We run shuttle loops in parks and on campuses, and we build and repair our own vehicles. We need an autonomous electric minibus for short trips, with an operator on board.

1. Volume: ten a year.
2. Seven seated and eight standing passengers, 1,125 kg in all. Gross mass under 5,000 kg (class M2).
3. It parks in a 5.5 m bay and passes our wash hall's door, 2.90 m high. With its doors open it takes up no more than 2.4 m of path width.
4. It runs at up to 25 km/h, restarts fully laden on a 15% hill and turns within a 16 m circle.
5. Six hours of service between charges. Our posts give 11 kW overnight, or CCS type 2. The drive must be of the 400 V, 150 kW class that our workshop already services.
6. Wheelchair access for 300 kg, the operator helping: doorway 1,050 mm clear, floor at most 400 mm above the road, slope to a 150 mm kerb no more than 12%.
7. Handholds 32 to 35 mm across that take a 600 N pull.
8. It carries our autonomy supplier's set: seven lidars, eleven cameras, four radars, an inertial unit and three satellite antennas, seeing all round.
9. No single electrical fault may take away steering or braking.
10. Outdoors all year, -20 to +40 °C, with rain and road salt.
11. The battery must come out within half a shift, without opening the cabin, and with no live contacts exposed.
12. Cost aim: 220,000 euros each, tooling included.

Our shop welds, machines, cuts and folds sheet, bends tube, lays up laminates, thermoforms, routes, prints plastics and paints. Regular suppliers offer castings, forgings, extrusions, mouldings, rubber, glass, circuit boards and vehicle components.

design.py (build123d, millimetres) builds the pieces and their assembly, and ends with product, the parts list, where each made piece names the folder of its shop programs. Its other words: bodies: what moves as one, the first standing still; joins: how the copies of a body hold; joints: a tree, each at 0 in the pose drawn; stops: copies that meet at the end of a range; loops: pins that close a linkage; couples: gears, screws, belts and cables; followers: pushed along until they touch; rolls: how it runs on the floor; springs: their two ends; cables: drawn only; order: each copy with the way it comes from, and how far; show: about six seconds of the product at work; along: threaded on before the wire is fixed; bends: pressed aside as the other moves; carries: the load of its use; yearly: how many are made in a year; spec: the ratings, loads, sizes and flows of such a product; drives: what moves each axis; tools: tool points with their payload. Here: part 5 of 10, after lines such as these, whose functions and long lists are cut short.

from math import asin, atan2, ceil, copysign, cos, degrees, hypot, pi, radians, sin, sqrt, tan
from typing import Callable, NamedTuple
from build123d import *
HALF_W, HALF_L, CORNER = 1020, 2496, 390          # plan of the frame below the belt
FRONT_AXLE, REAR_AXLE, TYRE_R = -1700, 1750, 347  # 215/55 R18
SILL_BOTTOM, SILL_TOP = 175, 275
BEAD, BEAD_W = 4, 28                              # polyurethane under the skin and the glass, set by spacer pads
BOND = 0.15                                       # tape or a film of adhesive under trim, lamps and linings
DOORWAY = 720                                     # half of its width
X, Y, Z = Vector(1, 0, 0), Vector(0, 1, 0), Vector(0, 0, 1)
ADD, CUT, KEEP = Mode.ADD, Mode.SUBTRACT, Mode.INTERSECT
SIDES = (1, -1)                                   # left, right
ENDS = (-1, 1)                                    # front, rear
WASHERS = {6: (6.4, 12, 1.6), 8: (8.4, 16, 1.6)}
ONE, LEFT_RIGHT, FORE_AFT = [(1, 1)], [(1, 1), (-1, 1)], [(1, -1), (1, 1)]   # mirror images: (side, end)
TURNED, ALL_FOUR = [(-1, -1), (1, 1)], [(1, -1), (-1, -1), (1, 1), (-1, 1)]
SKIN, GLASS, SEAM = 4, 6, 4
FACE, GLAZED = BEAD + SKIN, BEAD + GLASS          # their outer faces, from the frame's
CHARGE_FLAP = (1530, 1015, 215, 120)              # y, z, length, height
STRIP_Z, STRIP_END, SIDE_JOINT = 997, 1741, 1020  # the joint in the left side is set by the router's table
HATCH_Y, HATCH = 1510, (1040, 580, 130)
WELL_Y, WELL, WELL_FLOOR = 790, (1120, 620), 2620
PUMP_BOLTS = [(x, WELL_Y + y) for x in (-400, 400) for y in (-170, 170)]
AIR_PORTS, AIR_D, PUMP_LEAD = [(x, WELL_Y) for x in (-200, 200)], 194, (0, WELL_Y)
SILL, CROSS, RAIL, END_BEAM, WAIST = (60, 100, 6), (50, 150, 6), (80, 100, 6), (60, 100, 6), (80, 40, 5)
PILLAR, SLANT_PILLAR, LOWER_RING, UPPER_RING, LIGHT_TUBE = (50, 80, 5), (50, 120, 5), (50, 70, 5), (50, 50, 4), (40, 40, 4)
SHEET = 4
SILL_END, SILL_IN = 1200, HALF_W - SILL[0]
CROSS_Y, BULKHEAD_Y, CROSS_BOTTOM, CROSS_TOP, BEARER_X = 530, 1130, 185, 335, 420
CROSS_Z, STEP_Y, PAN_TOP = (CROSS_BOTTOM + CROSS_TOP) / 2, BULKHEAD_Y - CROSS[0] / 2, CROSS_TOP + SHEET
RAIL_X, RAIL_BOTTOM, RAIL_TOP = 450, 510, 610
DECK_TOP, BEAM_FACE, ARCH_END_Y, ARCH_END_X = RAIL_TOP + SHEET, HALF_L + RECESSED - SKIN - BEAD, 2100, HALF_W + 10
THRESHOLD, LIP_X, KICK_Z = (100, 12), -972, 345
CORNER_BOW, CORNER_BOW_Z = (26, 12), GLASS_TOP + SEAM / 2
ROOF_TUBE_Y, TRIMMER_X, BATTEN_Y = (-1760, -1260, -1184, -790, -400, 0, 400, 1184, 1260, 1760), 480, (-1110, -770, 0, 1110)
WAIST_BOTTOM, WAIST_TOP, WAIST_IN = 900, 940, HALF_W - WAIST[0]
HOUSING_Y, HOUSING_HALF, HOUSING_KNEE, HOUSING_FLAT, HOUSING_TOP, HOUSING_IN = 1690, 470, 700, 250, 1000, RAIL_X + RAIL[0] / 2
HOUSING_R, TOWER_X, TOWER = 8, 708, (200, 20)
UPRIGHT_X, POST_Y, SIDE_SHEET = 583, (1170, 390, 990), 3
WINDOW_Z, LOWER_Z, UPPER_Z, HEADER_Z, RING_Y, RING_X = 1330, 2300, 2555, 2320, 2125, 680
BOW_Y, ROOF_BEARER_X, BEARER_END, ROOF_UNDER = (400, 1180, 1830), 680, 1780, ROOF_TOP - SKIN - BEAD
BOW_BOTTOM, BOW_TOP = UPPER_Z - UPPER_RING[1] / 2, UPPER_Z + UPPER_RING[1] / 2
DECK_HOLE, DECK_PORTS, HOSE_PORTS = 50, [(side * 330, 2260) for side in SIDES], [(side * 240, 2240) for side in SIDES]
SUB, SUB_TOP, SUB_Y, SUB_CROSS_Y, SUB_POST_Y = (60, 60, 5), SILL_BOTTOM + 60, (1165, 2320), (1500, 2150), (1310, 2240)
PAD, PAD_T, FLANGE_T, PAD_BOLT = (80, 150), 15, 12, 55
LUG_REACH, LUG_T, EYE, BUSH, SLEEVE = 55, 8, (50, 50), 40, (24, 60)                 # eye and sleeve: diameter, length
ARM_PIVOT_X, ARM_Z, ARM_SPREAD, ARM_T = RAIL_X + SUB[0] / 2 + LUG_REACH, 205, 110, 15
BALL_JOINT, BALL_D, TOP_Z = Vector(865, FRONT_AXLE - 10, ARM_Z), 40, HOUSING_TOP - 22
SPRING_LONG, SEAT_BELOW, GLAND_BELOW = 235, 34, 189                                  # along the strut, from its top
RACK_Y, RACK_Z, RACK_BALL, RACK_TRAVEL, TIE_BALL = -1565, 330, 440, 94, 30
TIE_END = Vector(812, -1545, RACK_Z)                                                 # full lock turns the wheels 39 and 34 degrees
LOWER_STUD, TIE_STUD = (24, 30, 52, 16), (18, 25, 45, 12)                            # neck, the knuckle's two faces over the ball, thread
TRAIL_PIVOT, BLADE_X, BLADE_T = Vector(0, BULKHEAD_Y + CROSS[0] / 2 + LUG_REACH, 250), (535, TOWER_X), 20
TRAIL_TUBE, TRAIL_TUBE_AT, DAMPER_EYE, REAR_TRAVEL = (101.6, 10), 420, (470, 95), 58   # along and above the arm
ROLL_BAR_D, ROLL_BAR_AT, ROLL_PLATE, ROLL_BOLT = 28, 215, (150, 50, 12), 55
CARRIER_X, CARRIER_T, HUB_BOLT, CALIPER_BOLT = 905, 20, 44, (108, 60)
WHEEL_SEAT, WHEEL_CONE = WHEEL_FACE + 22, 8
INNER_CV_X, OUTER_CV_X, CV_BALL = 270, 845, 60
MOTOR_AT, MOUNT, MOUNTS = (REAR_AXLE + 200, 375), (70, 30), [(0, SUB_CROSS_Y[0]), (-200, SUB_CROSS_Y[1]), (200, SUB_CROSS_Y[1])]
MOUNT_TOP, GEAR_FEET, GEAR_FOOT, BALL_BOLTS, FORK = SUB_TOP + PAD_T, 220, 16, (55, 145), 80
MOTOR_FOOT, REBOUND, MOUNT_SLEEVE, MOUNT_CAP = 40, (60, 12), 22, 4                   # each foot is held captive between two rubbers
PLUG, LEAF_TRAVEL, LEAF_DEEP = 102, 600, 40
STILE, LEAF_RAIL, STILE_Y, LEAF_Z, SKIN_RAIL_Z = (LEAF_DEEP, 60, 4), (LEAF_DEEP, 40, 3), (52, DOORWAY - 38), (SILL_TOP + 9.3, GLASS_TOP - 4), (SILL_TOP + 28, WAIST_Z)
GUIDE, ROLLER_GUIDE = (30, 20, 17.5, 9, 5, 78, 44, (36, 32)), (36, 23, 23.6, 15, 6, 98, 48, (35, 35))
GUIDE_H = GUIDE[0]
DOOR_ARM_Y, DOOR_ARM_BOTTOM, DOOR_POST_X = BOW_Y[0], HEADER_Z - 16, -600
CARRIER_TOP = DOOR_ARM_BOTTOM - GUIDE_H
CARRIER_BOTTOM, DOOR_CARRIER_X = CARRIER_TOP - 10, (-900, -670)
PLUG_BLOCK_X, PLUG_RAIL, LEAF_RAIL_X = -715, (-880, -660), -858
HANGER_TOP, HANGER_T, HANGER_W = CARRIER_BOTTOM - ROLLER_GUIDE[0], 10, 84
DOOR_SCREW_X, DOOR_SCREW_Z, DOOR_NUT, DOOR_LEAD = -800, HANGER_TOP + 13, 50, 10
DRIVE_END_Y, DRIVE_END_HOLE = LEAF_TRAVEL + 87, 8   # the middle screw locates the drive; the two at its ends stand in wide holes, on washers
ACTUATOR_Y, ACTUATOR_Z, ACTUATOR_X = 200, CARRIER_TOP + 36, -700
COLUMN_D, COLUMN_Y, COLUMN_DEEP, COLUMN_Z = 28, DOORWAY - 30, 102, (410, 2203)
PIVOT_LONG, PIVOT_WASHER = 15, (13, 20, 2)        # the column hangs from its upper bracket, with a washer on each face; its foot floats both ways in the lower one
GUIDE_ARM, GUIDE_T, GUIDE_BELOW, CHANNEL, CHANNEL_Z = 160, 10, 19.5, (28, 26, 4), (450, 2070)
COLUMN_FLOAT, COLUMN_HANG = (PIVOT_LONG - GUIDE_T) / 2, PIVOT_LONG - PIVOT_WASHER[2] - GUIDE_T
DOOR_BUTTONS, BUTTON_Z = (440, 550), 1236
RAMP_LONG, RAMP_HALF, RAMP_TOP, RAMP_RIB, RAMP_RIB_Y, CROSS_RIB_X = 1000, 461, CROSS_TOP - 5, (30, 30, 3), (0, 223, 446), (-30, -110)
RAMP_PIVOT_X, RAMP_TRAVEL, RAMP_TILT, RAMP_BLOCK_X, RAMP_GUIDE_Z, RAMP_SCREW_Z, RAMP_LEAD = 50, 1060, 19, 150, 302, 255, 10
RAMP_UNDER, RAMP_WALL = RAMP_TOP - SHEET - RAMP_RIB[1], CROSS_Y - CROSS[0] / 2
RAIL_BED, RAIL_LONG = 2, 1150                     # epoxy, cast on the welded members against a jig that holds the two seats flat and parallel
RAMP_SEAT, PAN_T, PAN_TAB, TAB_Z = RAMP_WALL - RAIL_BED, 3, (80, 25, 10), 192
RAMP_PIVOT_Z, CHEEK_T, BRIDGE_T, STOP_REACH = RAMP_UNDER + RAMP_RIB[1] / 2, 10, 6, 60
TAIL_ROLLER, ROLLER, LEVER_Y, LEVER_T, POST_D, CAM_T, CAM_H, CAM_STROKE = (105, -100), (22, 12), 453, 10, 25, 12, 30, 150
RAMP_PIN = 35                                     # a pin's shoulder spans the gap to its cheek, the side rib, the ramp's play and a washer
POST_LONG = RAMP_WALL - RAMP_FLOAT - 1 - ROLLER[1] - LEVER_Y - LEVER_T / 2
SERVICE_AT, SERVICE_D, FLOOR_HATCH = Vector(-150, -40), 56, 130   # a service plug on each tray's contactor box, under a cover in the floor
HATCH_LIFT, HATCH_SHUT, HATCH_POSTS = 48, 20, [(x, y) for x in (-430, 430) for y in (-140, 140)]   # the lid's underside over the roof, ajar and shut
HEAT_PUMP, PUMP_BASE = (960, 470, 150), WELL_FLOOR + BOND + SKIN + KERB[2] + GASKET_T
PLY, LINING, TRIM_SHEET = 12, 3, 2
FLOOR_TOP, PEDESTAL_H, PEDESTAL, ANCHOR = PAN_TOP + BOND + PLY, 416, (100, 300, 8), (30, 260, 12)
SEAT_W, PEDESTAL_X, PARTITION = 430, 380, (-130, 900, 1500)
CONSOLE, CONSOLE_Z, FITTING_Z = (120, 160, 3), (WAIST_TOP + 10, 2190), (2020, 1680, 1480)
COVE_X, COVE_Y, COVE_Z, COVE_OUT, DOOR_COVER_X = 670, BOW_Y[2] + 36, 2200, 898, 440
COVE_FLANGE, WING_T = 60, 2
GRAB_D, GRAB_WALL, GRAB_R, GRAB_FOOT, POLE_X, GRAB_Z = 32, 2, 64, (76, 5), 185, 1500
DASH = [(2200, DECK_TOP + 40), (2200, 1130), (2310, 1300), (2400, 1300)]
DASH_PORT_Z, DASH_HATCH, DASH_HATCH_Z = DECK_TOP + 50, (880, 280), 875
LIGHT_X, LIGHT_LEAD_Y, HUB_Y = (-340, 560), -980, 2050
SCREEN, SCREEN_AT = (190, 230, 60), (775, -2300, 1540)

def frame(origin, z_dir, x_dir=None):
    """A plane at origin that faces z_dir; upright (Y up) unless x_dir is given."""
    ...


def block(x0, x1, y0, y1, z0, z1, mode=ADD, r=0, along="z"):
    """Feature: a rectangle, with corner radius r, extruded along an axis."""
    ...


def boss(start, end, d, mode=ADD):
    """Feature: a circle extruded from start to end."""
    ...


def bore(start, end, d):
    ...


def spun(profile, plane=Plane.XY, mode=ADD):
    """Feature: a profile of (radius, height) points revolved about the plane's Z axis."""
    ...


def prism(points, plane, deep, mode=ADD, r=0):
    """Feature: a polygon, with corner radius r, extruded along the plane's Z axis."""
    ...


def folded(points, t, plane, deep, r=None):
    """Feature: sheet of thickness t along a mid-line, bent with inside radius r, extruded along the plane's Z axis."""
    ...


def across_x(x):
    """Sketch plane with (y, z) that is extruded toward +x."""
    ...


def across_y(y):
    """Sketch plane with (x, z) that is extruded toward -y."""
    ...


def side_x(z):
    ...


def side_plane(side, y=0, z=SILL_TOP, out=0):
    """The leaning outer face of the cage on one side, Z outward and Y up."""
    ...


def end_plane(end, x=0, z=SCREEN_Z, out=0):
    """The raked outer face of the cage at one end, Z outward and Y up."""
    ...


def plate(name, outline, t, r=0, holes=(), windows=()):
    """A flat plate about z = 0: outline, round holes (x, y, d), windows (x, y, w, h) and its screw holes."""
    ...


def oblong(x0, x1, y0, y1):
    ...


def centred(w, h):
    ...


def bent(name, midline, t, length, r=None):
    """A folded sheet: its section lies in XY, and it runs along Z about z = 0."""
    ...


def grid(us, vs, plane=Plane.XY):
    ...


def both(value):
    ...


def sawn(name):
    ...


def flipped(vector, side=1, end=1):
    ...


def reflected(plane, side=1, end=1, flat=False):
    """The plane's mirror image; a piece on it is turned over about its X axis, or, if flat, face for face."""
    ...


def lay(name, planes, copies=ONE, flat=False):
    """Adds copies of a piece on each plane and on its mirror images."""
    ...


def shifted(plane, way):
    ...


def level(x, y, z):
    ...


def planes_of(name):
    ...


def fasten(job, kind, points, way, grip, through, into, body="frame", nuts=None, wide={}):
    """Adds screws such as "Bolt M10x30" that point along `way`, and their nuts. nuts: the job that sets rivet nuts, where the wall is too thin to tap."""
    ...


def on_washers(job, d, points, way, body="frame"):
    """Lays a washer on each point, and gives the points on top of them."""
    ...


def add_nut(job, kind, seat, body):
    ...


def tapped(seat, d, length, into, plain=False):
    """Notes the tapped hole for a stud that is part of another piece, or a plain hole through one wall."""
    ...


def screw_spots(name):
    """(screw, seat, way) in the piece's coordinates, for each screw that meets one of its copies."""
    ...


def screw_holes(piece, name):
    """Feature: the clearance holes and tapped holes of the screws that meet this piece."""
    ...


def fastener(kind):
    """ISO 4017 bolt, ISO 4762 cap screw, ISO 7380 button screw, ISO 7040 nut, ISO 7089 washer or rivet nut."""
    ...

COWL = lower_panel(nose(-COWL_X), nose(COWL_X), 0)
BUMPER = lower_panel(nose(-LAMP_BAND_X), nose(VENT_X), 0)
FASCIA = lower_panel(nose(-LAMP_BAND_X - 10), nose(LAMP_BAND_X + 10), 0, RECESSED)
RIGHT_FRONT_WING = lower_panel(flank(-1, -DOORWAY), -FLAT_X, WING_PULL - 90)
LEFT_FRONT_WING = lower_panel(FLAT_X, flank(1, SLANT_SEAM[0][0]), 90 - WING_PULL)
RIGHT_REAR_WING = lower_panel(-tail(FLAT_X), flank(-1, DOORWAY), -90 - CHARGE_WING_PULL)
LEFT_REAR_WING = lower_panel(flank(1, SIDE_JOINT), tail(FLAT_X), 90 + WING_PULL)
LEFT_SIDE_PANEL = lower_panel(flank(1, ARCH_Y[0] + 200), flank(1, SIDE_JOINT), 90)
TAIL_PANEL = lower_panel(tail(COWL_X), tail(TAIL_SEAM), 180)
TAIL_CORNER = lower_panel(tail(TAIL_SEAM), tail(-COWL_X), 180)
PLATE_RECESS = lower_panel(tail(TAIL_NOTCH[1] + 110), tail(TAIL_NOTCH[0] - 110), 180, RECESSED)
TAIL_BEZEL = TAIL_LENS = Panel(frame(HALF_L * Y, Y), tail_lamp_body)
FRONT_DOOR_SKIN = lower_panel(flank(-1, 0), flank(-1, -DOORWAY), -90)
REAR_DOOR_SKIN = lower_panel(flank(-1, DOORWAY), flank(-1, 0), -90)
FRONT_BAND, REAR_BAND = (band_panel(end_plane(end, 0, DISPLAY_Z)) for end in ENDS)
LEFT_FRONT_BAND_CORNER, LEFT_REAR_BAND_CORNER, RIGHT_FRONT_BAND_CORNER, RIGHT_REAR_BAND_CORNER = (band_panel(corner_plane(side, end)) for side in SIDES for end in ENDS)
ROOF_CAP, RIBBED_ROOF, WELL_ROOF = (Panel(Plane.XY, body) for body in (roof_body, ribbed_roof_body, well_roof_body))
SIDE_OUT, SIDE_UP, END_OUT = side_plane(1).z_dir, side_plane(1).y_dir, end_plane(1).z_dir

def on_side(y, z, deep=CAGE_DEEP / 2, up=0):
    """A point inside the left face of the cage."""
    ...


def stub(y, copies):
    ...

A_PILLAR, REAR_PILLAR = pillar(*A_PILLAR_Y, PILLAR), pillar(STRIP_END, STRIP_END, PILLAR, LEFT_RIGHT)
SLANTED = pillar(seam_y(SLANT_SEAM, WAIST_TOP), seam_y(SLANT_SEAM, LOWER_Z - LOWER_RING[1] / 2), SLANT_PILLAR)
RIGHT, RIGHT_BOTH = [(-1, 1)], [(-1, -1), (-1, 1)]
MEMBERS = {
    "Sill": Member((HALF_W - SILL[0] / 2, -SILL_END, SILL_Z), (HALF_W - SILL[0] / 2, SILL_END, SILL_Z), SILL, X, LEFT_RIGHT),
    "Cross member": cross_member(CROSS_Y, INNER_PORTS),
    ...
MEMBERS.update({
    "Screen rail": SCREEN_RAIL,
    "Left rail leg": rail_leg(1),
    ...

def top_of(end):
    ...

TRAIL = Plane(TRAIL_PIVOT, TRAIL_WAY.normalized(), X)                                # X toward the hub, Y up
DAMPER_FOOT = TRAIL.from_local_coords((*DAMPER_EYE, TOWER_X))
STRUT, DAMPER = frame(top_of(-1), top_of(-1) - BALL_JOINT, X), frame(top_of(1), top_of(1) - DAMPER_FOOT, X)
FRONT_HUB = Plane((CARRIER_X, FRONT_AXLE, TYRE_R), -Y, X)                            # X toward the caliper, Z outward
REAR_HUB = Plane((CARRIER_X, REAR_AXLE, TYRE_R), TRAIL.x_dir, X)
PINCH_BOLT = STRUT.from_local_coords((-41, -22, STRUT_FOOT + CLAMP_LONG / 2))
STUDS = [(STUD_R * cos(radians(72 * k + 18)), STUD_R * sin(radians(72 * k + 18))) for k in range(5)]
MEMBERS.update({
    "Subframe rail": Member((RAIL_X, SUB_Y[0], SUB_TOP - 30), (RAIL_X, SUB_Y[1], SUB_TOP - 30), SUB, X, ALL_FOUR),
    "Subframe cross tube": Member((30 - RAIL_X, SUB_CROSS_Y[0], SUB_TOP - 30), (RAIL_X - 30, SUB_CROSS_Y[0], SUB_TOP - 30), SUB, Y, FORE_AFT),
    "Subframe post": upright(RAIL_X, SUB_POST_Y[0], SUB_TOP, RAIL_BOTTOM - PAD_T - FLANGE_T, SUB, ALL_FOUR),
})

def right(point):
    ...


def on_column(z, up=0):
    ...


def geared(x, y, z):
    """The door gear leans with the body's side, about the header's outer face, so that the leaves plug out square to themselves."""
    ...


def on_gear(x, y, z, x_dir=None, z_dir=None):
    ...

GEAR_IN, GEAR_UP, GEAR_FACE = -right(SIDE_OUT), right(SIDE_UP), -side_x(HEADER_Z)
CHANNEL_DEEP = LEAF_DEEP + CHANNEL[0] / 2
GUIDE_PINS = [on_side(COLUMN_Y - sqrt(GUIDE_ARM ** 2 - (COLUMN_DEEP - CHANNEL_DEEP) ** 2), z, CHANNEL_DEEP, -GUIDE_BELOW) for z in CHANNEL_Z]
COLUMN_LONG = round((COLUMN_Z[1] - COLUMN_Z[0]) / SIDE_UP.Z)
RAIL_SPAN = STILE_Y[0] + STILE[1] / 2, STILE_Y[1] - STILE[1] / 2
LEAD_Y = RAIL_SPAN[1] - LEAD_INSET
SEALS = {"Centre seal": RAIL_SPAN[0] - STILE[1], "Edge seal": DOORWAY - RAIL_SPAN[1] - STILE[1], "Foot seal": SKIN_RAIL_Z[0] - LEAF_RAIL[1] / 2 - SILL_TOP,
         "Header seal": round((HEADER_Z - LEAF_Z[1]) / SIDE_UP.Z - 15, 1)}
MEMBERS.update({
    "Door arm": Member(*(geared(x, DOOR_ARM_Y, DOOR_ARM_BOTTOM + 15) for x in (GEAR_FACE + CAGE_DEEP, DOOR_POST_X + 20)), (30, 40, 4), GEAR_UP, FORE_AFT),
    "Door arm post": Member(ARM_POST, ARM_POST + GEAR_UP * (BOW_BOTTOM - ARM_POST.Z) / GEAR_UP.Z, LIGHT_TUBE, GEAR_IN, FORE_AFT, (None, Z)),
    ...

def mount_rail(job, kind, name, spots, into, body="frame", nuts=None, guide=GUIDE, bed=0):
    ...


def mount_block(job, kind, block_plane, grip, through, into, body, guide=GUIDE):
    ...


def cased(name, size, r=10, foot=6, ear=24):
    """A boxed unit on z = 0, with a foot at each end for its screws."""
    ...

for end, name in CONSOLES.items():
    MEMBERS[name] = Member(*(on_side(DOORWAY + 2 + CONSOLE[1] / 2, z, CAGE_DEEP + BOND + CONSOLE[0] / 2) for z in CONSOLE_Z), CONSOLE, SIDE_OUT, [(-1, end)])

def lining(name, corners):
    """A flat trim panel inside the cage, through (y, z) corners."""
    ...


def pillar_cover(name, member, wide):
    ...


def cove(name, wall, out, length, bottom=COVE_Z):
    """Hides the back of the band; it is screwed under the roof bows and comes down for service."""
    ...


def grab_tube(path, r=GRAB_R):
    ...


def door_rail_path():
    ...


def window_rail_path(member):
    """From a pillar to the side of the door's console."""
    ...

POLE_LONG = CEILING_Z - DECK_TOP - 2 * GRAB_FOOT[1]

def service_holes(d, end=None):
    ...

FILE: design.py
# ---- On the roof
def make_hatch_frame():
    """With the sleeves of four friction stays, whose detents hold the lid ajar or shut."""
    w, l, r = HATCH
    with BuildPart() as hatch:
        block(20 - w / 2, w / 2 - 20, 20 - l / 2, l / 2 - 20, 0, 14, r=r - 20)
        block(66 - w / 2, w / 2 - 66, 66 - l / 2, l / 2 - 66, 0, 14, CUT, r - 60)
        for x, y in HATCH_POSTS:
            block(x, copysign(w / 2 - 60, x), y - 12, y + 12, 0, 14)
            boss((x, y, HATCH_SHUT - HATCH_LIFT - 30), (x, y, HATCH_SHUT), 28)
            bore((x, y, -22), (x, y, HATCH_SHUT), 12.2)
            bore((x, y, HATCH_SHUT - HATCH_LIFT - 27), (x, y, -22), 18.2)
    return hatch.part


def make_hatch_seal():
    """The shut lid squeezes it by a quarter."""
    w, l, r = HATCH
    with BuildPart() as seal:
        block(30 - w / 2, w / 2 - 30, 30 - l / 2, l / 2 - 30, 14, HATCH_SHUT + 2, r=r - 30)
        block(44 - w / 2, w / 2 - 44, 44 - l / 2, l / 2 - 44, 14, HATCH_SHUT + 2, CUT, r - 44)
    return seal.part


def make_hatch_lid():
    w, l, r = HATCH
    with BuildPart() as lid:
        block(-w / 2, w / 2, -l / 2, l / 2, HATCH_LIFT, HATCH_LIFT + 14, r=r)
        chamfer(lid.edges().group_by(Axis.Z)[-1], 9)
        for x, y in HATCH_POSTS:
            boss((x, y, -22), (x, y, HATCH_LIFT), 12)
            boss((x, y, -26), (x, y, -22), 18)
    return lid.part


def make_hatch_handle():
    with BuildPart() as handle:
        block(-60, 60, -14, 14, 0, 26, r=8, along="y")
    return handle.part


def make_heat_pump():
    w, l, h = HEAT_PUMP
    with BuildPart() as pump:
        block(-w / 2, w / 2, -l / 2, l / 2, 0, h, r=70)
        fillet(pump.edges().group_by(Axis.Z)[-1], 20)
        for y in (-150, -30):
            block(-230, 230, y - 22, y + 22, h - 8, h, CUT, 10)
        for x, y in PUMP_BOLTS:
            block(x - copysign(22, x), x + copysign(100, x), y - WELL_Y - 22, y - WELL_Y + 22, 8, h, CUT, 10)
        screw_holes(pump, "Heat pump")
    return pump.part


def make_air_duct():
    with BuildPart() as duct:
        spun(oblong(AIR_D / 2, AIR_D / 2 + 3, 0, WELL_FLOOR - BOW_BOTTOM))
    return duct.part


def make_antenna():
    with BuildPart() as antenna:
        spun([(0, 0), (42, 0), (42, 8), (34, 20), (16, 26), (0, 27)])
    return antenna.part


# ---- Cabin
def floor_board(name, end):
    """From a cross member to the step, notched for the threshold bar."""
    x, near, far = SILL_IN - 5, CROSS_Y + 0.5, STEP_Y - SHEET - 1
    outline = [(THRESHOLD[0] + 1 - x, near), (x, near), (x, far), (-x, far), (-x, DOORWAY - 3), (THRESHOLD[0] + 1 - x, DOORWAY - 3)]
    return plate(name, [(u, end * v) for u, v in outline][::end], PLY, holes=service_holes(FLOOR_HATCH, end))


def make_middle_floor():
    return plate("Middle floor", oblong(THRESHOLD[0] + 6 - SILL_IN, SILL_IN - 5, *both(CROSS_Y - 0.5)), PLY)


def make_front_floor():
    return floor_board("Front floor", -1)


def make_rear_floor():
    return floor_board("Rear floor", 1)


def make_seat_pedestal():
    w, long, t = PEDESTAL
    return bent("Seat pedestal", [(w / 2, t / 2), (-w / 2 + t / 2, t / 2), (-w / 2 + t / 2, PEDESTAL_H - t / 2), (w / 2, PEDESTAL_H - t / 2)], t, long, 15)


def make_seat():
    """A padded shell that faces -Y, about its mounting face."""
    with BuildPart() as seat:
        with BuildSketch(across_x(-SEAT_W / 2)) as side:
            with BuildLine():
                Polyline((-215, 0), (215, 0), (290, 560), (235, 570), (175, 290), (150, 70), (-215, 82), close=True)
            make_face()
            fillet(side.vertices(), 22)
        extrude(amount=SEAT_W)
        fillet([e for e in seat.edges() if abs(e.center().X) > SEAT_W / 2 - 1], 14)
        screw_holes(seat, "Seat")
    return seat.part


def make_partition():
    x0, x1, top = PARTITION
    return plate("Partition", oblong(x0, x1, FLOOR_TOP + 1, top), PLY, 30)


def make_left_wall_panel():
    return plate("Left wall panel", oblong(6 - STEP_Y, STEP_Y - 6, FLOOR_TOP + 1, HOUSING_TOP + 10), LINING)


def make_right_wall_panel():
    return plate("Right wall panel", oblong(DOORWAY + PILLAR[1] + 2, STEP_Y - 6, FLOOR_TOP + 1, WAIST_TOP), LINING)


def make_wall_return():
    """Closes the gap between a right wall panel and the door pillar."""
    return plate("Wall return", [(WAIST_IN, FLOOR_TOP + 1), (side_x(FLOOR_TOP) - 20, FLOOR_TOP + 1), (side_x(WAIST_BOTTOM) - 20, WAIST_BOTTOM - 1), (WAIST_IN, WAIST_BOTTOM - 1)], LINING)


def make_left_window_panel():
    return lining("Left window panel", oblong(-1990, 1790, HOUSING_TOP + 14, WINDOW_Z + 22))


def make_right_window_panel():
    return lining("Right window panel", oblong(DOORWAY + CONSOLE[1] + 4, 1900, CHARGE_FLAP[1] + 70, WINDOW_Z + 22))


def make_a_pillar_cover():
    return pillar_cover("A pillar cover", A_PILLAR, 100)


def make_rear_pillar_cover():
    return pillar_cover("Rear pillar cover", REAR_PILLAR, 110)


def make_slanted_pillar_cover():
    return pillar_cover("Slanted pillar cover", SLANTED, 210)


def make_side_cove():
    return cove("Side cove", COVE_X, COVE_OUT, COVE_Y - DOORWAY - 4)


def make_middle_cove():
    return cove("Middle cove", COVE_X, COVE_OUT, 2 * DOORWAY)


def make_door_cover():
    return cove("Door cover", DOOR_COVER_X, 840, 2 * DOORWAY - 4, COVE_Z - 20)


def make_end_cove():
    with BuildPart() as end:
        add(cove("End cove", COVE_Y + 1, 2330, 2 * (COVE_OUT - 14)))
        for side in SIDES:
            prism([(2150, side * 900), (2340, side * 900), (2340, side * 710)], Plane((0, COVE_Z + 10, 0), X, -Y), 20, CUT)
            block(COVE_Y - COVE_FLANGE - 5, COVE_Y + 5, BOW_BOTTOM - 18, BOW_BOTTOM, side * (COVE_X - COVE_FLANGE - 4), side * COVE_OUT, CUT)
    return end.part


def make_middle_ceiling():
    slots = [(x, y + v, 2 * sqrt((AIR_D / 2) ** 2 - (abs(v) + 6) ** 2), 11) for x, y in AIR_PORTS for v in range(-80, 81, 16)]
    return plate("Middle ceiling", oblong(62 - DOOR_COVER_X, COVE_X - 62, 44 - BOW_Y[1], BOW_Y[1] - 44), LINING, 10, [(x, LIGHT_LEAD_Y, 8) for x in LIGHT_X], slots)


def make_end_ceiling():
    return plate("End ceiling", oblong(62 - COVE_X, COVE_X - 62, BOW_Y[1] - 43, COVE_Y - COVE_FLANGE), LINING, 10, windows=[(0, HATCH_Y, HATCH[0] - 130, HATCH[1] - 130)])


def make_light_line():
    with BuildPart() as strip:
        block(-1000, 1000, -7, 7, 0, 5)
    return strip.part


def make_door_light():
    with BuildPart() as strip:
        block(-8, 8, -420, 420, 0, 8, r=3, along="y")
    return strip.part


def make_dash():
    with BuildPart() as dash:
        folded([(DASH[0][0] - 34, DECK_TOP + TRIM_SHEET / 2), (DASH[0][0], DECK_TOP + TRIM_SHEET / 2), *DASH[1:]], TRIM_SHEET, across_x(-850), 1700, 10)
        for side in SIDES:
            prism([(side * 850, DASH[2][0] + 20), (side * 850, DASH[3][0]), (side * 740, DASH[3][0])], Plane.XY.offset(DASH[3][1] - 5), 10, CUT)
        block(*both(DASH_HATCH[0] / 2), DASH[0][0] - 5, DASH[0][0] + 5, DASH_HATCH_Z - DASH_HATCH[1] / 2, DASH_HATCH_Z + DASH_HATCH[1] / 2, CUT, 20, "y")
        for x, _ in DECK_PORTS:
            bore((x, DASH[0][0] - 5, DASH_PORT_Z), (x, DASH[0][0] + 5, DASH_PORT_Z), DECK_HOLE)
        screw_holes(dash, "Dash")
    return dash.part


def dash_lid(name, vents=()):
    return plate(name, centred(DASH_HATCH[0] + 60, DASH_HATCH[1] + 60), TRIM_SHEET, 12, windows=vents)


def make_front_dash_lid():
    return dash_lid("Front dash lid")


def make_rear_dash_lid():
    """Vented for the computer."""
    return dash_lid("Rear dash lid", [(x, v, 100, 8) for x in range(-360, 361, 120) for v in (-100, -80, -60, 60, 80, 100)])


def make_pole():
    return grab_tube([(0, 0, 0), (0, 0, POLE_LONG)])


def make_door_rail():
    return grab_tube(door_rail_path())


def make_front_grab_rail():
    return grab_tube(window_rail_path(A_PILLAR), 1.5 * GRAB_D)


def make_rear_grab_rail():
    return grab_tube(window_rail_path(REAR_PILLAR), 1.5 * GRAB_D)


def make_rail_foot():
    with BuildPart() as plate_foot:
        Cylinder(GRAB_FOOT[0] / 2, GRAB_FOOT[1])
        Hole(4)
        screw_holes(plate_foot, "Rail foot")
    return plate_foot.part


def wall_unit(name, w, h, deep):
    with BuildPart() as unit:
        block(-w / 2, w / 2, -h / 2, h / 2, 0, deep, r=16)
        chamfer(unit.edges().group_by(Axis.Z)[-1], 4)
        for screw, seat, way in screw_spots(name):
            if abs(seat.X) < 1 and abs(seat.Y) < h / 2 and abs(seat.Z) < deep:
                bore(seat, seat - way * deep, 9)
        screw_holes(unit, name)
    return unit.part


def make_emergency_release():
    with BuildPart() as release:
        add(wall_unit("Emergency release", 90, 150, 34))
        block(-30, 30, -42, 5, 16, 34, CUT, 8)
    return release.part


def make_intercom():
    with BuildPart() as intercom:
        add(wall_unit("Intercom", 84, 150, 14))
        for y in range(-5, 46, 10):
            block(-26, 26, y - 2, y + 2, 11, 14, CUT)
        boss((0, -32, 14), (0, -32, 17), 22)
    return intercom.part


def make_seat_anchor():
    return plate("Seat anchor", centred(*ANCHOR[:2]), ANCHOR[2], 5)


def make_screen_bracket():
    high = SCREEN_AT[2] - SCREEN[1] / 2 - DASH_TOP - 2
    return bent("Screen bracket", [(-120, 2), (-2, 2), (-2, high), (SCREEN[2] - 8, high)], 4, 80, 6)


def make_operator_screen():
    w, h, deep = SCREEN
    with BuildPart() as monitor:
        block(-w / 2, w / 2, -h / 2, h / 2, 0, deep, r=14)
        chamfer(monitor.edges().group_by(Axis.Z)[0], 10)
        block(12 - w / 2, w / 2 - 12, 12 - h / 2, h / 2 - 12, deep - 1, deep, CUT, 4)
        screw_holes(monitor, "Operator screen")
    return monitor.part


def make_stop_station():
    return cased("Stop station", (68, 68, 52), 8)


def make_stop_button():
    with BuildPart() as button:
        spun([(0, 0), (14.5, 0), (14.5, 20), (20, 20), (20, 32), (14, 38), (0, 39)])
    return button.part


# ---- Sawn tubes
def make_sill():
    return sawn("Sill")


def make_cross_member():
    return sawn("Cross member")


def make_bulkhead_member():
    return sawn("Bulkhead member")


def make_floor_bearer():
    return sawn("Floor bearer")


def make_riser():
    return sawn("Riser")


def make_main_rail():
    return sawn("Main rail")


def make_end_beam():
    return sawn("End beam")


def make_side_post():
    return sawn("Side post")


def make_left_waist_rail():
    return sawn("Left waist rail")


def make_right_waist_rail():
    return sawn("Right waist rail")


def make_lamp_upright():
    return sawn("Lamp upright")


def make_cowl_rail():
    return sawn("Cowl rail")


def make_waist_tie():
    return sawn("Waist tie")


def make_door_pillar():
    return sawn("Door pillar")


def make_left_a_pillar():
    return sawn("Left A pillar")


def make_right_a_pillar():
    return sawn("Right A pillar")


def make_rear_pillar():
    return sawn("Rear pillar")


def make_slanted_pillar():
    return sawn("Slanted pillar")


def make_left_front_window_rail():
    return sawn("Left front window rail")


def make_left_rear_window_rail():
    return sawn("Left rear window rail")


def make_right_front_window_rail():
    return sawn("Right front window rail")


def make_right_rear_window_rail():
    return sawn("Right rear window rail")


def make_left_cant_rail():
    return sawn("Left cant rail")


def make_right_cant_rail():
    return sawn("Right cant rail")


def make_door_header():
    return sawn("Door header")


def make_front_cant_rail():
    return sawn("Front cant rail")


def make_rear_cant_rail():
    return sawn("Rear cant rail")


def make_cant_tie():
    return sawn("Cant tie")


def make_band_post():
    return sawn("Band post")


def make_left_roof_rail():
    return sawn("Left roof rail")


def make_right_roof_rail():
    return sawn("Right roof rail")


def make_front_roof_rail():
    return sawn("Front roof rail")


def make_rear_roof_rail():
    return sawn("Rear roof rail")


def make_roof_tie():
    return sawn("Roof tie")


def make_roof_bow():
    return sawn("Roof bow")


def make_pole_bow():
    return sawn("Pole bow")


def make_end_bow():
    return sawn("End bow")


def make_roof_post():
    return sawn("Roof post")


def make_roof_bearer():
    return sawn("Roof bearer")


def make_pump_bearer():
    return sawn("Pump bearer")


def make_subframe_rail():
    return sawn("Subframe rail")


def make_subframe_cross_tube():
    return sawn("Subframe cross tube")


def make_subframe_post():
    return sawn("Subframe post")


def make_door_arm():
    return sawn("Door arm")


def make_door_arm_post():
    return sawn("Door arm post")


def make_actuator_beam():
    return sawn("Actuator beam")


def make_centre_stile():
    return sawn("Centre stile")


def make_outer_stile():
    return sawn("Outer stile")


def make_leaf_rail():
    return sawn("Leaf rail")


def make_middle_leaf_rail():
    return sawn("Middle leaf rail")


def make_ramp_rib():
    return sawn("Ramp rib")


def make_ramp_side_rib():
    return sawn("Ramp side rib")


def make_ramp_cross_rib():
    return sawn("Ramp cross rib")


def make_front_console():
    return sawn("Front console")


def make_rear_console():
    return sawn("Rear console")


def make_roof_cross_tube():
    return sawn("Roof cross tube")


def make_hatch_trimmer():
    return sawn("Hatch trimmer")


def make_ceiling_batten():
    return sawn("Ceiling batten")


def make_screen_rail():
    return sawn("Screen rail")


def make_left_rail_leg():
    return sawn("Left rail leg")


def make_right_rail_leg():
    return sawn("Right rail leg")


def make_front_screen_prop():
    return sawn("Front screen prop")


def make_rear_screen_prop():
    return sawn("Rear screen prop")


def make_screen_post():
    return sawn("Screen post")


def make_kick_rail():
    return sawn("Kick rail")


# ---- Screws and nuts
def make_bolt_m10x20():
    return fastener("Bolt M10x20")


def make_bolt_m10x25():
    return fastener("Bolt M10x25")


def make_bolt_m10x30():
    return fastener("Bolt M10x30")


def make_bolt_m10x35():
    return fastener("Bolt M10x35")


def make_bolt_m12x25():
    return fastener("Bolt M12x25")


def make_bolt_m12x35():
    return fastener("Bolt M12x35")


def make_bolt_m12x65():
    return fastener("Bolt M12x65")


def make_bolt_m14x100():
    return fastener("Bolt M14x100")


def make_bolt_m14x30():
    return fastener("Bolt M14x30")


def make_bolt_m8x16():
    return fastener("Bolt M8x16")


def make_bolt_m8x20():
    return fastener("Bolt M8x20")


def make_bolt_m8x25():
    return fastener("Bolt M8x25")


def make_bolt_m8x40():
    return fastener("Bolt M8x40")


def make_bolt_m8x50():
    return fastener("Bolt M8x50")


def make_button_screw_m4x16():
    return fastener("Button screw M4x16")


def make_button_screw_m5x12():
    return fastener("Button screw M5x12")


def make_button_screw_m6x16():
    return fastener("Button screw M6x16")


def make_button_screw_m6x20():
    return fastener("Button screw M6x20")


def make_button_screw_m6x25():
    return fastener("Button screw M6x25")


def make_button_screw_m8x30():
    return fastener("Button screw M8x30")


def make_nut_m10():
    return fastener("Nut M10")


def make_nut_m12():
    return fastener("Nut M12")


def make_nut_m14():
    return fastener("Nut M14")


def make_nut_m16():
    return fastener("Nut M16")


def make_rivet_nut_m10():
    return fastener("Rivet nut M10")


def make_rivet_nut_m4():
    return fastener("Rivet nut M4")


def make_rivet_nut_m5():
    return fastener("Rivet nut M5")


def make_rivet_nut_m6():
    return fastener("Rivet nut M6")


def make_rivet_nut_m8():
    return fastener("Rivet nut M8")


def make_screw_m3x6():
    return fastener("Screw M3x6")


def make_screw_m3x8():
    return fastener("Screw M3x8")


def make_screw_m5x10():
    return fastener("Screw M5x10")


def make_screw_m5x16():
    return fastener("Screw M5x16")


def make_screw_m5x20():
    return fastener("Screw M5x20")


def make_screw_m6x16():
    return fastener("Screw M6x16")


def make_screw_m6x20():
    return fastener("Screw M6x20")


def make_screw_m6x25():
    return fastener("Screw M6x25")


def make_screw_m8x45():
    return fastener("Screw M8x45")


def make_washer_m6():
    return fastener("Washer M6")


def make_washer_m8():
    return fastener("Washer M8")


def make_wheel_bolt_m14x45():
    return fastener("Wheel bolt M14x45")


# ==== Where each copy lies, and its screws
HERE, HALF_TURN = Location(), Rot(0, 0, 180)
places, screws = {}, []
for name, panel in {"Cowl": COWL, "Bumper": BUMPER, "Fascia": FASCIA, "Right front wing": RIGHT_FRONT_WING, "Left front wing": LEFT_FRONT_WING, "Right rear wing": RIGHT_REAR_WING,
                    "Left rear wing": LEFT_REAR_WING, "Left side panel": LEFT_SIDE_PANEL, "Tail panel": TAIL_PANEL, "Tail corner": TAIL_CORNER, "Plate recess": PLATE_RECESS,
                    "Tail bezel": TAIL_BEZEL, "Tail lens": TAIL_LENS, "Front door skin": FRONT_DOOR_SKIN, "Rear door skin": REAR_DOOR_SKIN,
                    "Front band": FRONT_BAND, "Rear band": REAR_BAND, "Left front band corner": LEFT_FRONT_BAND_CORNER, "Left rear band corner": LEFT_REAR_BAND_CORNER,
                    "Right front band corner": RIGHT_FRONT_BAND_CORNER, "Right rear band corner": RIGHT_REAR_BAND_CORNER, "Ribbed roof": RIBBED_ROOF, "Well roof": WELL_ROOF}.items():
    places[name] = [panel.plane.location]
for name in ("Right front band", "Door band", "Right rear band", "Right front pane", "Right rear pane", "Front door pane", "Rear door pane"):
    places[name] = [side_plane(-1, out=BEAD).location]
for name in ("Left front band", "Left rear band", "Left end band", "Left front pane", "Left rear pane"):
    places[name] = [side_plane(1, out=BEAD).location]
for name in ("Belt strip", "Side badge", "Windscreen", "Left rear screen", "Right rear screen", "Left corner rail", "Right corner rail", "Screen hoop", "Threshold seal", "Radiator hood",
             "Glazing bead", "Skin bead", "Roof bead"):
    places[name] = [HERE]
places["Tail line"] = [TAIL_BEZEL.plane.offset(FACE + BOND).location]
places["Roof cap"] = [HALF_TURN, HERE]
places["Sill cover"] = [HERE, HALF_TURN]
places["Front valance"] = [Pos(0, 0, SILL_BOTTOM - FACE) * Rot(180, 0, 0)]
places["Rear valance"] = [Pos(0, 0, SILL_BOTTOM - FACE) * Rot(0, 180, 0)]
places["Leaf bead"] = [Pos(0, -sum(STILE_Y), 0), HERE]
for name, member in MEMBERS.items():
    lay(name, member.plane, member.copies)
lay("Side post", shifted(MEMBERS["Side post"].plane, Y * (POST_Y[1] - POST_Y[0])), FORE_AFT)
lay("Side post", shifted(MEMBERS["Side post"].plane, Y * (POST_Y[2] - POST_Y[0])), RIGHT_BOTH)
lay("Band post", [stub(y, ONE).plane for y in (-BOW_Y[1], BOW_Y[0], STRIP_END)])
lay("Band post", stub(STRIP_END, ONE).plane, RIGHT)
lay("Roof post", level(ROOF_BEARER_X, BOW_Y[1], BOW_TOP), ALL_FOUR)
lay("Roof cross tube", [shifted(MEMBERS["Roof cross tube"].plane, Y * y) for y in ROOF_TUBE_Y])
lay("Ceiling batten", [shifted(MEMBERS["Ceiling batten"].plane, Y * y) for y in BATTEN_Y])
lay("Step plate", shifted(end_plane(-1, 0, LOWER_Z), end_plane(-1).y_dir * -LOWER_RING[1] / 2))
lay("Corner bow", level(0, 0, CORNER_BOW_Z), ALL_FOUR, True)
lay("Inner wing", across_x(WAIST_IN + WING_T / 2), ALL_FOUR, True)
lay("Arch end", across_y(ARCH_END_Y + WING_T / 2), ALL_FOUR, True)
lay("Threshold bar", level(5 - SILL_IN + THRESHOLD[0] / 2, 0, PAN_TOP + THRESHOLD[1] / 2))
lay("Floor pan", level(0, 0, CROSS_TOP + SHEET / 2))
lay("Front deck", Plane.XY, TURNED[:1])
lay("Rear deck", Plane.XY)
lay("Wheel housing", level(0, HOUSING_Y, 0), ALL_FOUR)
lay("Housing wall", Plane((HOUSING_IN + SHEET / 2, HOUSING_Y, 0), Y, X), ALL_FOUR, True)
lay("Housing cheek", Plane((WAIST_IN - SHEET / 2, HOUSING_Y, 0), Y, X), ALL_FOUR, True)
lay("Tower plate", level(TOWER_X, HOUSING_Y, HOUSING_TOP + SHEET + TOWER[1] / 2), ALL_FOUR)
lay("Left side sheet", across_x(HALF_W - SIDE_SHEET / 2))
lay("Front flap sheet", across_x(SIDE_SHEET / 2 - HALF_W))
lay("Rear flap sheet", across_x(SIDE_SHEET / 2 - HALF_W))
lay("Belt angle", across_y(450 - SEAM))
lay("Subframe cross tube", shifted(MEMBERS["Subframe cross tube"].plane, Y * (SUB_CROSS_Y[1] - SUB_CROSS_Y[0])), FORE_AFT)
lay("Subframe post", level(RAIL_X, SUB_POST_Y[1], SUB_TOP), ALL_FOUR)
lay("Subframe pad", [level(RAIL_X, y, RAIL_BOTTOM - PAD_T / 2) for y in SUB_POST_Y], ALL_FOUR)
lay("Subframe flange", [level(RAIL_X, y, RAIL_BOTTOM - PAD_T - FLANGE_T / 2) for y in SUB_POST_Y], ALL_FOUR)
for end in ENDS:
    fasten("subframes", "Bolt M12x25", [(side * RAIL_X, end * y + v, RAIL_BOTTOM - PAD_T - FLANGE_T) for side in SIDES for y in SUB_POST_Y for v in both(PAD_BOLT)], Z, FLANGE_T, ["Subframe flange"], "Subframe pad")
PIVOTS = [Plane((ARM_PIVOT_X, BALL_JOINT.Y + v, ARM_Z), X, way * Y) for way, v in zip(ENDS, both(ARM_SPREAD))], [Plane(TRAIL_PIVOT + X * x, Y, way * X) for way, x in zip(ENDS, BLADE_X)]
lay("Pivot lug", [pivot.offset(v) for pivot in PIVOTS[0] for v in both(SLEEVE[1] / 2 + LUG_T / 2)], LEFT_RIGHT)
lay("Trailing lug", [Plane(TRAIL_PIVOT + X * (x + v), Y, X) for x in BLADE_X for v in both(SLEEVE[1] / 2 + LUG_T / 2)], LEFT_RIGHT, True)
for pivots, job in zip(PIVOTS, ("lower arms", "trailing arms")):
    lay("Arm eye", pivots, LEFT_RIGHT)
    for pivot in [reflected(pivot, side) for side in SIDES for pivot in pivots]:
        fasten(job, "Bolt M14x100", [pivot.offset(SLEEVE[1] / 2 + LUG_T).origin], -pivot.z_dir, SLEEVE[1] + 2 * LUG_T, [], "Nut M14")
lay("Lower arm", level(ARM_PIVOT_X, BALL_JOINT.Y, ARM_Z), LEFT_RIGHT)
for name in ("Ball joint", "Ball joint stud"):
    lay(name, level(*BALL_JOINT), LEFT_RIGHT)
lay("Left knuckle", Plane.XY)
lay("Right knuckle", Plane.XY)
lay("Top mount", level(*top_of(1)), ALL_FOUR)
for name, plane in (("Strut", STRUT), ("Strut rod", STRUT), ("Damper", DAMPER), ("Damper rod", DAMPER)):
    lay(name, plane, LEFT_RIGHT)
for name, plane in (("Front spring", STRUT), ("Rear spring", DAMPER)):
    lay(name, plane.offset(-SEAT_BELOW - SPRING_LONG), LEFT_RIGHT)
lay("Trailing blade", [TRAIL.offset(x) for x in BLADE_X], LEFT_RIGHT, True)
for name in ("Arm eye", "Damper bearing", "Damper sleeve"):
    lay(name, Plane(DAMPER_FOOT, Y, X), LEFT_RIGHT)
for pivots, names in zip(PIVOTS, (("Pivot bush", "Bush sleeve"), ("Damper bearing", "Damper sleeve"))):  # the trailing arms turn on the same plain bearings as the dampers
    for name in names:
        lay(name, pivots, LEFT_RIGHT)
ROLL_BAR = shifted(TRAIL, TRAIL.x_dir * ROLL_BAR_AT)
lay("Anti-roll bar", ROLL_BAR)
lay("Trailing tube", frame(TRAIL.from_local_coords((TRAIL_TUBE_AT, 0, BLADE_X[0] - BLADE_T)), X), LEFT_RIGHT)
lay("Hub carrier", REAR_HUB.offset(-CARRIER_T / 2), LEFT_RIGHT)
for name in ("Hub bearing", "Hub", "Brake disc", "Caliper", "Wheel", "Wheel face", "Tyre"):
    for plane in (FRONT_HUB, REAR_HUB):
        lay(name, plane, LEFT_RIGHT)
CORNERS = ["front left", "front right", "rear left", "rear right"]
for corner, hub, carrier in zip(CORNERS, planes_of("Hub"), ("Left knuckle", "Right knuckle", "Hub carrier", "Hub carrier")):
    back, body = hub.offset(-CARRIER_T), corner + (" knuckle" if "front" in corner else " arm")
    fasten(corner + " hub", "Bolt M12x35", grid(both(HUB_BOLT), both(HUB_BOLT), back), hub.z_dir, CARRIER_T, [carrier], "Hub bearing", body)
    fasten(corner + " caliper", "Bolt M12x35", grid(CALIPER_BOLT[:1], both(CALIPER_BOLT[1]), back), hub.z_dir, CARRIER_T, [carrier], "Caliper", body)
    fasten("wheels", "Wheel bolt M14x45", [hub.from_local_coords((*stud, WHEEL_SEAT)) for stud in STUDS], -hub.z_dir, 30, ["Wheel", "Brake disc"], "Hub", corner + " wheel")
for mount in planes_of("Top mount"):
    fasten("top mounts", "Bolt M10x35", [mount.from_local_coords((50 * cos(a), 50 * sin(a), HOUSING_TOP + SHEET + TOWER[1] - TOP_Z)) for a in (0, 2 * pi / 3, -2 * pi / 3)], -Z, SHEET + TOWER[1],
           ["Tower plate", "Wheel housing"], "Top mount")

for side, hand in zip(SIDES, ("left", "right")):
    fasten(hand + " ball joint", "Bolt M14x30", [flipped(BALL_JOINT + Vector(-v, 0, ARM_T / 2), side) for v in BALL_BOLTS], -Z, ARM_T, ["Lower arm"], "Ball joint", f"front {hand} arm")
    add_nut("knuckles", "Nut M16", level(*flipped(BALL_JOINT + Z * LOWER_STUD[2], side)), f"front {hand} knuckle")
    add_nut("knuckles", "Nut M12", level(*flipped(TIE_END + Z * TIE_STUD[2], side)), f"front {hand} knuckle")
    fasten(hand + " strut", "Bolt M12x65", [flipped(PINCH_BOLT, side)], flipped(STRUT.y_dir, side), 44, [hand.title() + " knuckle"], "Nut M12", f"front {hand} knuckle")
    fasten("dampers", "Bolt M14x100", [flipped(DAMPER_FOOT - X * FORK / 2, side)], side * X, FORK, [], "Nut M14", f"rear {hand} damper")
    fasten(hand + " roll bar", "Bolt M14x30", grid(both(ROLL_BOLT), [0], ROLL_BAR.offset(side * (BLADE_X[0] - BLADE_T / 2 - ROLL_PLATE[2]))), side * X, ROLL_PLATE[2], ["Anti-roll bar"], "Trailing blade",
           f"rear {hand} arm")
    add_nut("drive shafts", "Nut M16", reflected(REAR_HUB.offset(55), side), f"rear {hand} wheel")
for name in ("Steering gear", "Steering rack"):
    lay(name, level(0, RACK_Y, RACK_Z))
TIE_ROD = Plane((RACK_BALL, RACK_Y, RACK_Z), (TIE_END - Vector(RACK_BALL, RACK_Y, RACK_Z)).normalized(), Z)
lay("Tie rod", TIE_ROD, LEFT_RIGHT)
lay("Tie rod stud", level(*TIE_END), LEFT_RIGHT)
lay("Mount pad", [level(x, y, MOUNT_TOP - PAD_T / 2) for x, y in [(x, -SUB_CROSS_Y[0]) for x in both(GEAR_FEET)] + MOUNTS])
fasten("steering gear", "Bolt M14x30", [(x, -SUB_CROSS_Y[0], MOUNT_TOP + GEAR_FOOT) for x in both(GEAR_FEET)], -Z, GEAR_FOOT, ["Steering gear"], "Mount pad")
lay("Transaxle", level(0, REAR_AXLE, TYRE_R))
for name, x in (("Transaxle output", INNER_CV_X), ("Drive shaft", INNER_CV_X), ("Outer joint", OUTER_CV_X)):
    lay(name, frame((x, REAR_AXLE, TYRE_R), X), LEFT_RIGHT)
for name, z in (("Drive mount", 0), ("Rebound pad", MOUNT[1] + MOTOR_FOOT), ("Mount sleeve", 0)):
    lay(name, [level(x, y, MOUNT_TOP + z) for x, y in MOUNTS])
MOUNT_GRIP = MOUNT[1] + MOTOR_FOOT + REBOUND[1] + MOUNT_CAP
fasten("transaxle", "Bolt M14x100", [(x, y, MOUNT_TOP + MOUNT_GRIP) for x, y in MOUNTS], -Z, MOUNT_GRIP, [], "Mount pad")
LEAVES = ["front leaf", "rear leaf"]
lay("Lead bush", frame(on_side(LEAD_Y, WINDOW_Z, LEAF_DEEP / 2, LEAF_RAIL[1] / 2), SIDE_UP), RIGHT_BOTH)
for z in SKIN_RAIL_Z:
    lay("Leaf rail", frame((HALF_W - LEAF_DEEP / 2, RAIL_SPAN[0], z), Y, X), RIGHT_BOTH)
lay("Plug rail", on_gear(sum(PLUG_RAIL) / 2, DOOR_ARM_Y, DOOR_ARM_BOTTOM, GEAR_IN, -GEAR_UP), FORE_AFT)
lay("Plug block", on_gear(PLUG_BLOCK_X, DOOR_ARM_Y, DOOR_ARM_BOTTOM, GEAR_IN, -GEAR_UP), FORE_AFT)
lay("Door carrier", on_gear(0, 0, CARRIER_TOP - 5))
lay("Leaf track", on_gear(LEAF_RAIL_X, 0, CARRIER_BOTTOM, Y, -GEAR_UP))
lay("Leaf block", on_gear(LEAF_RAIL_X, STILE_Y[0], CARRIER_BOTTOM, Y, -GEAR_UP), FORE_AFT)
for name in ("Plug actuator", "Plug actuator rod"):
    lay(name, on_gear(ACTUATOR_X, ACTUATOR_Y, ACTUATOR_Z))
for name in ("Door motor", "Door screw"):
    lay(name, on_gear(DOOR_SCREW_X, 0, DOOR_SCREW_Z))
lay("Door nut", on_gear(DOOR_SCREW_X, STILE_Y[0], DOOR_SCREW_Z), FORE_AFT)
lay("Leaf hanger", [on_gear(0, end * STILE_Y[0], HANGER_TOP, GEAR_IN, -Y) for end in ENDS])
lay("Guide channel", [Plane(right(on_side(y, z, CHANNEL_DEEP)), -right(SIDE_OUT), -Y) for y in (10 + STILE[1] - RAIL_SPAN[0], RAIL_SPAN[1] + STILE[1]) for z in CHANNEL_Z])
COLUMN = Plane(on_column(COLUMN_Z[0]), SIDE_OUT, SIDE_UP)
lay("Door column", COLUMN, RIGHT_BOTH)
lay("Column bracket", [COLUMN.offset(-COLUMN_FLOAT - GUIDE_T / 2), COLUMN.offset(COLUMN_LONG + COLUMN_HANG + GUIDE_T / 2)], RIGHT_BOTH, True)
lay("Guide pivot", [frame(COLUMN.origin, -SIDE_UP), COLUMN.offset(COLUMN_LONG)], RIGHT_BOTH)
lay("Pivot washer", [COLUMN.offset(COLUMN_LONG + z) for z in (0, COLUMN_HANG + GUIDE_T)], RIGHT_BOTH)
lay("Guide arm", [Plane(on_column(z, -GUIDE_BELOW), (pin - on_column(z, -GUIDE_BELOW)).normalized(), SIDE_UP) for z, pin in zip(CHANNEL_Z, GUIDE_PINS)], RIGHT_BOTH)
lay("Guide roller", [frame(pin, SIDE_UP) for pin in GUIDE_PINS], RIGHT_BOTH)
lay("Centre seal", shifted(MEMBERS["Centre stile"].plane, -Y * (STILE[1] + SEALS["Centre seal"]) / 2), RIGHT_BOTH)
lay("Edge seal", shifted(MEMBERS["Outer stile"].plane, Y * (STILE[1] + SEALS["Edge seal"]) / 2), RIGHT_BOTH)
lay("Foot seal", frame((HALF_W - LEAF_DEEP / 2, 0.5, SILL_TOP + SEALS["Foot seal"] / 2), Y, X), RIGHT_BOTH)
lay("Header seal", frame(on_side(0.5 - DOORWAY, LEAF_Z[1], LEAF_DEEP / 2, SEALS["Header seal"] / 2), Y, SIDE_OUT), RIGHT)
lay("Leaf lining", side_plane(-1, sum(STILE_Y) / 2, (WINDOW_Z + CHANNEL_Z[0]) / 2 + 20, -LEAF_DEEP - BOND - 1.5), FORE_AFT)
lay("Door button", [side_plane(-1, end * y, BUTTON_Z, GLAZED + BOND) for end in ENDS for y in DOOR_BUTTONS])
mount_rail("plug rails", "Screw M5x20", "Plug rail", (-78, -18, 102), "Door arm", nuts="frame nuts")
mount_rail("leaf track", "Screw M6x25", "Leaf track", (-690, -570, -390, -150, 150, 390, 570, 690), "Door carrier", "door carrier", guide=ROLLER_GUIDE)
for plug in planes_of("Plug block"):
    mount_block("door carrier", "Screw M5x16", plug, 10, "Door carrier", "Plug block", "door carrier")
fasten("plug actuator", "Screw M6x20", [geared(DOOR_POST_X, ACTUATOR_Y + y, ACTUATOR_Z + 22) for y in both(46)], GEAR_UP, 8, ["Plug actuator"], "Actuator beam", nuts="frame nuts")
fasten("door carrier", "Screw M6x16", [geared(ACTUATOR_X - 35, ACTUATOR_Y + y, CARRIER_BOTTOM) for y in both(14)], GEAR_UP, 10, ["Door carrier"], "Plug actuator rod", "door carrier")
fasten("door motor", "Screw M5x16", [geared(DOOR_SCREW_X + 40, 0, CARRIER_TOP)], -GEAR_UP, 10, ["Door carrier"], "Door motor", "door carrier")
fasten("door motor", "Screw M6x20", on_washers("door motor", 6, [geared(DOOR_SCREW_X, y, CARRIER_TOP) for y in both(DRIVE_END_Y)], -GEAR_UP, "door carrier"), -GEAR_UP, 10 + WASHERS[6][2],
       ["Door carrier"], "Door motor", "door carrier", wide={"Door carrier": DRIVE_END_HOLE})
for leaf, end, leaf_block in zip(LEAVES, ENDS, planes_of("Leaf block")):
    mount_block("leaf hangers", "Screw M6x20", leaf_block, HANGER_T, "Leaf hanger", "Leaf block", leaf, ROLLER_GUIDE)
    fasten("leaf hangers", "Screw M5x16", [geared(DOOR_SCREW_X + x, end * STILE_Y[0], HANGER_TOP - HANGER_T) for x in both(17)], GEAR_UP, HANGER_T, ["Leaf hanger"], "Door nut", leaf)
    fasten("leaves", "Bolt M8x25", [geared(GEAR_FACE + LEAF_DEEP + HANGER_T, end * STILE_Y[0] + y, HANGER_TOP - z) for y in both(15) for z in (50, 110)], -GEAR_IN, HANGER_T, ["Leaf hanger"], "Centre stile",
           leaf, leaf + " nuts")
for pivot, roller in zip(planes_of("Guide pivot"), planes_of("Guide roller")):
    tapped(pivot, 10, 16, "Door column")
    tapped(roller, 8, GUIDE_T, "Guide arm")

lay("Ramp rib", shifted(MEMBERS["Ramp rib"].plane, Y * RAMP_RIB_Y[1]), FORE_AFT)
lay("Ramp cross rib", [shifted(MEMBERS["Ramp cross rib"].plane, Vector(x - CROSS_RIB_X[0], y)) for x in CROSS_RIB_X for y in RAMP_RIB_Y[:2]], FORE_AFT)
for name, y in (("Ramp rail", RAMP_SEAT), ("Rail bed", RAMP_WALL - RAIL_BED / 2)):
    lay(name, Plane((RAMP_BLOCK_X - RAMP_TRAVEL / 2, y, RAMP_GUIDE_Z), X, -Y), FORE_AFT)
lay("Ramp block", Plane((RAMP_BLOCK_X, RAMP_SEAT, RAMP_GUIDE_Z), X, -Y), FORE_AFT)
lay("Ramp cheek", Plane((RAMP_PIVOT_X, RAMP_SEAT - GUIDE_H - CHEEK_T / 2, RAMP_PIVOT_Z), X, -Y), FORE_AFT, True)
lay("Ramp bridge", level(0, 0, RAMP_TOP - BRIDGE_T / 2))
lay("Ramp deck", Plane.XZ)
lay("Ramp pin", frame((RAMP_PIVOT_X, RAMP_SEAT - GUIDE_H - CHEEK_T, RAMP_PIVOT_Z), -Y), FORE_AFT)
lay("Pivot washer", [pin.offset(RAMP_PIN - PIVOT_WASHER[2]) for pin in planes_of("Ramp pin")])
TAIL_POST = frame((RAMP_PIVOT_X + TAIL_ROLLER[0], LEVER_Y + LEVER_T / 2, RAMP_PIVOT_Z + TAIL_ROLLER[1]), Y)
lay("Tail lever", Plane((RAMP_PIVOT_X, LEVER_Y, RAMP_PIVOT_Z), X, -Y), FORE_AFT, True)
lay("Roller post", TAIL_POST, FORE_AFT)
lay("Tail roller", TAIL_POST.offset(POST_LONG), FORE_AFT)
lay("Cam track", across_y(RAMP_WALL - CAM_T / 2), FORE_AFT, True)
lay("Ramp motor", level(BEARER_X - CROSS[0] / 2, 0, RAMP_SCREW_Z))
lay("Ramp bearing", level(-SILL_IN, 0, RAMP_SCREW_Z))
lay("Ramp screw", level(0, 0, RAMP_SCREW_Z))
lay("Ramp nut", level(RAMP_BLOCK_X, 0, RAMP_SCREW_Z))
mount_rail("ramp rails", "Screw M5x20", "Ramp rail", (-540, -300, -60, 180, 420), "Cross member", bed=RAIL_BED)
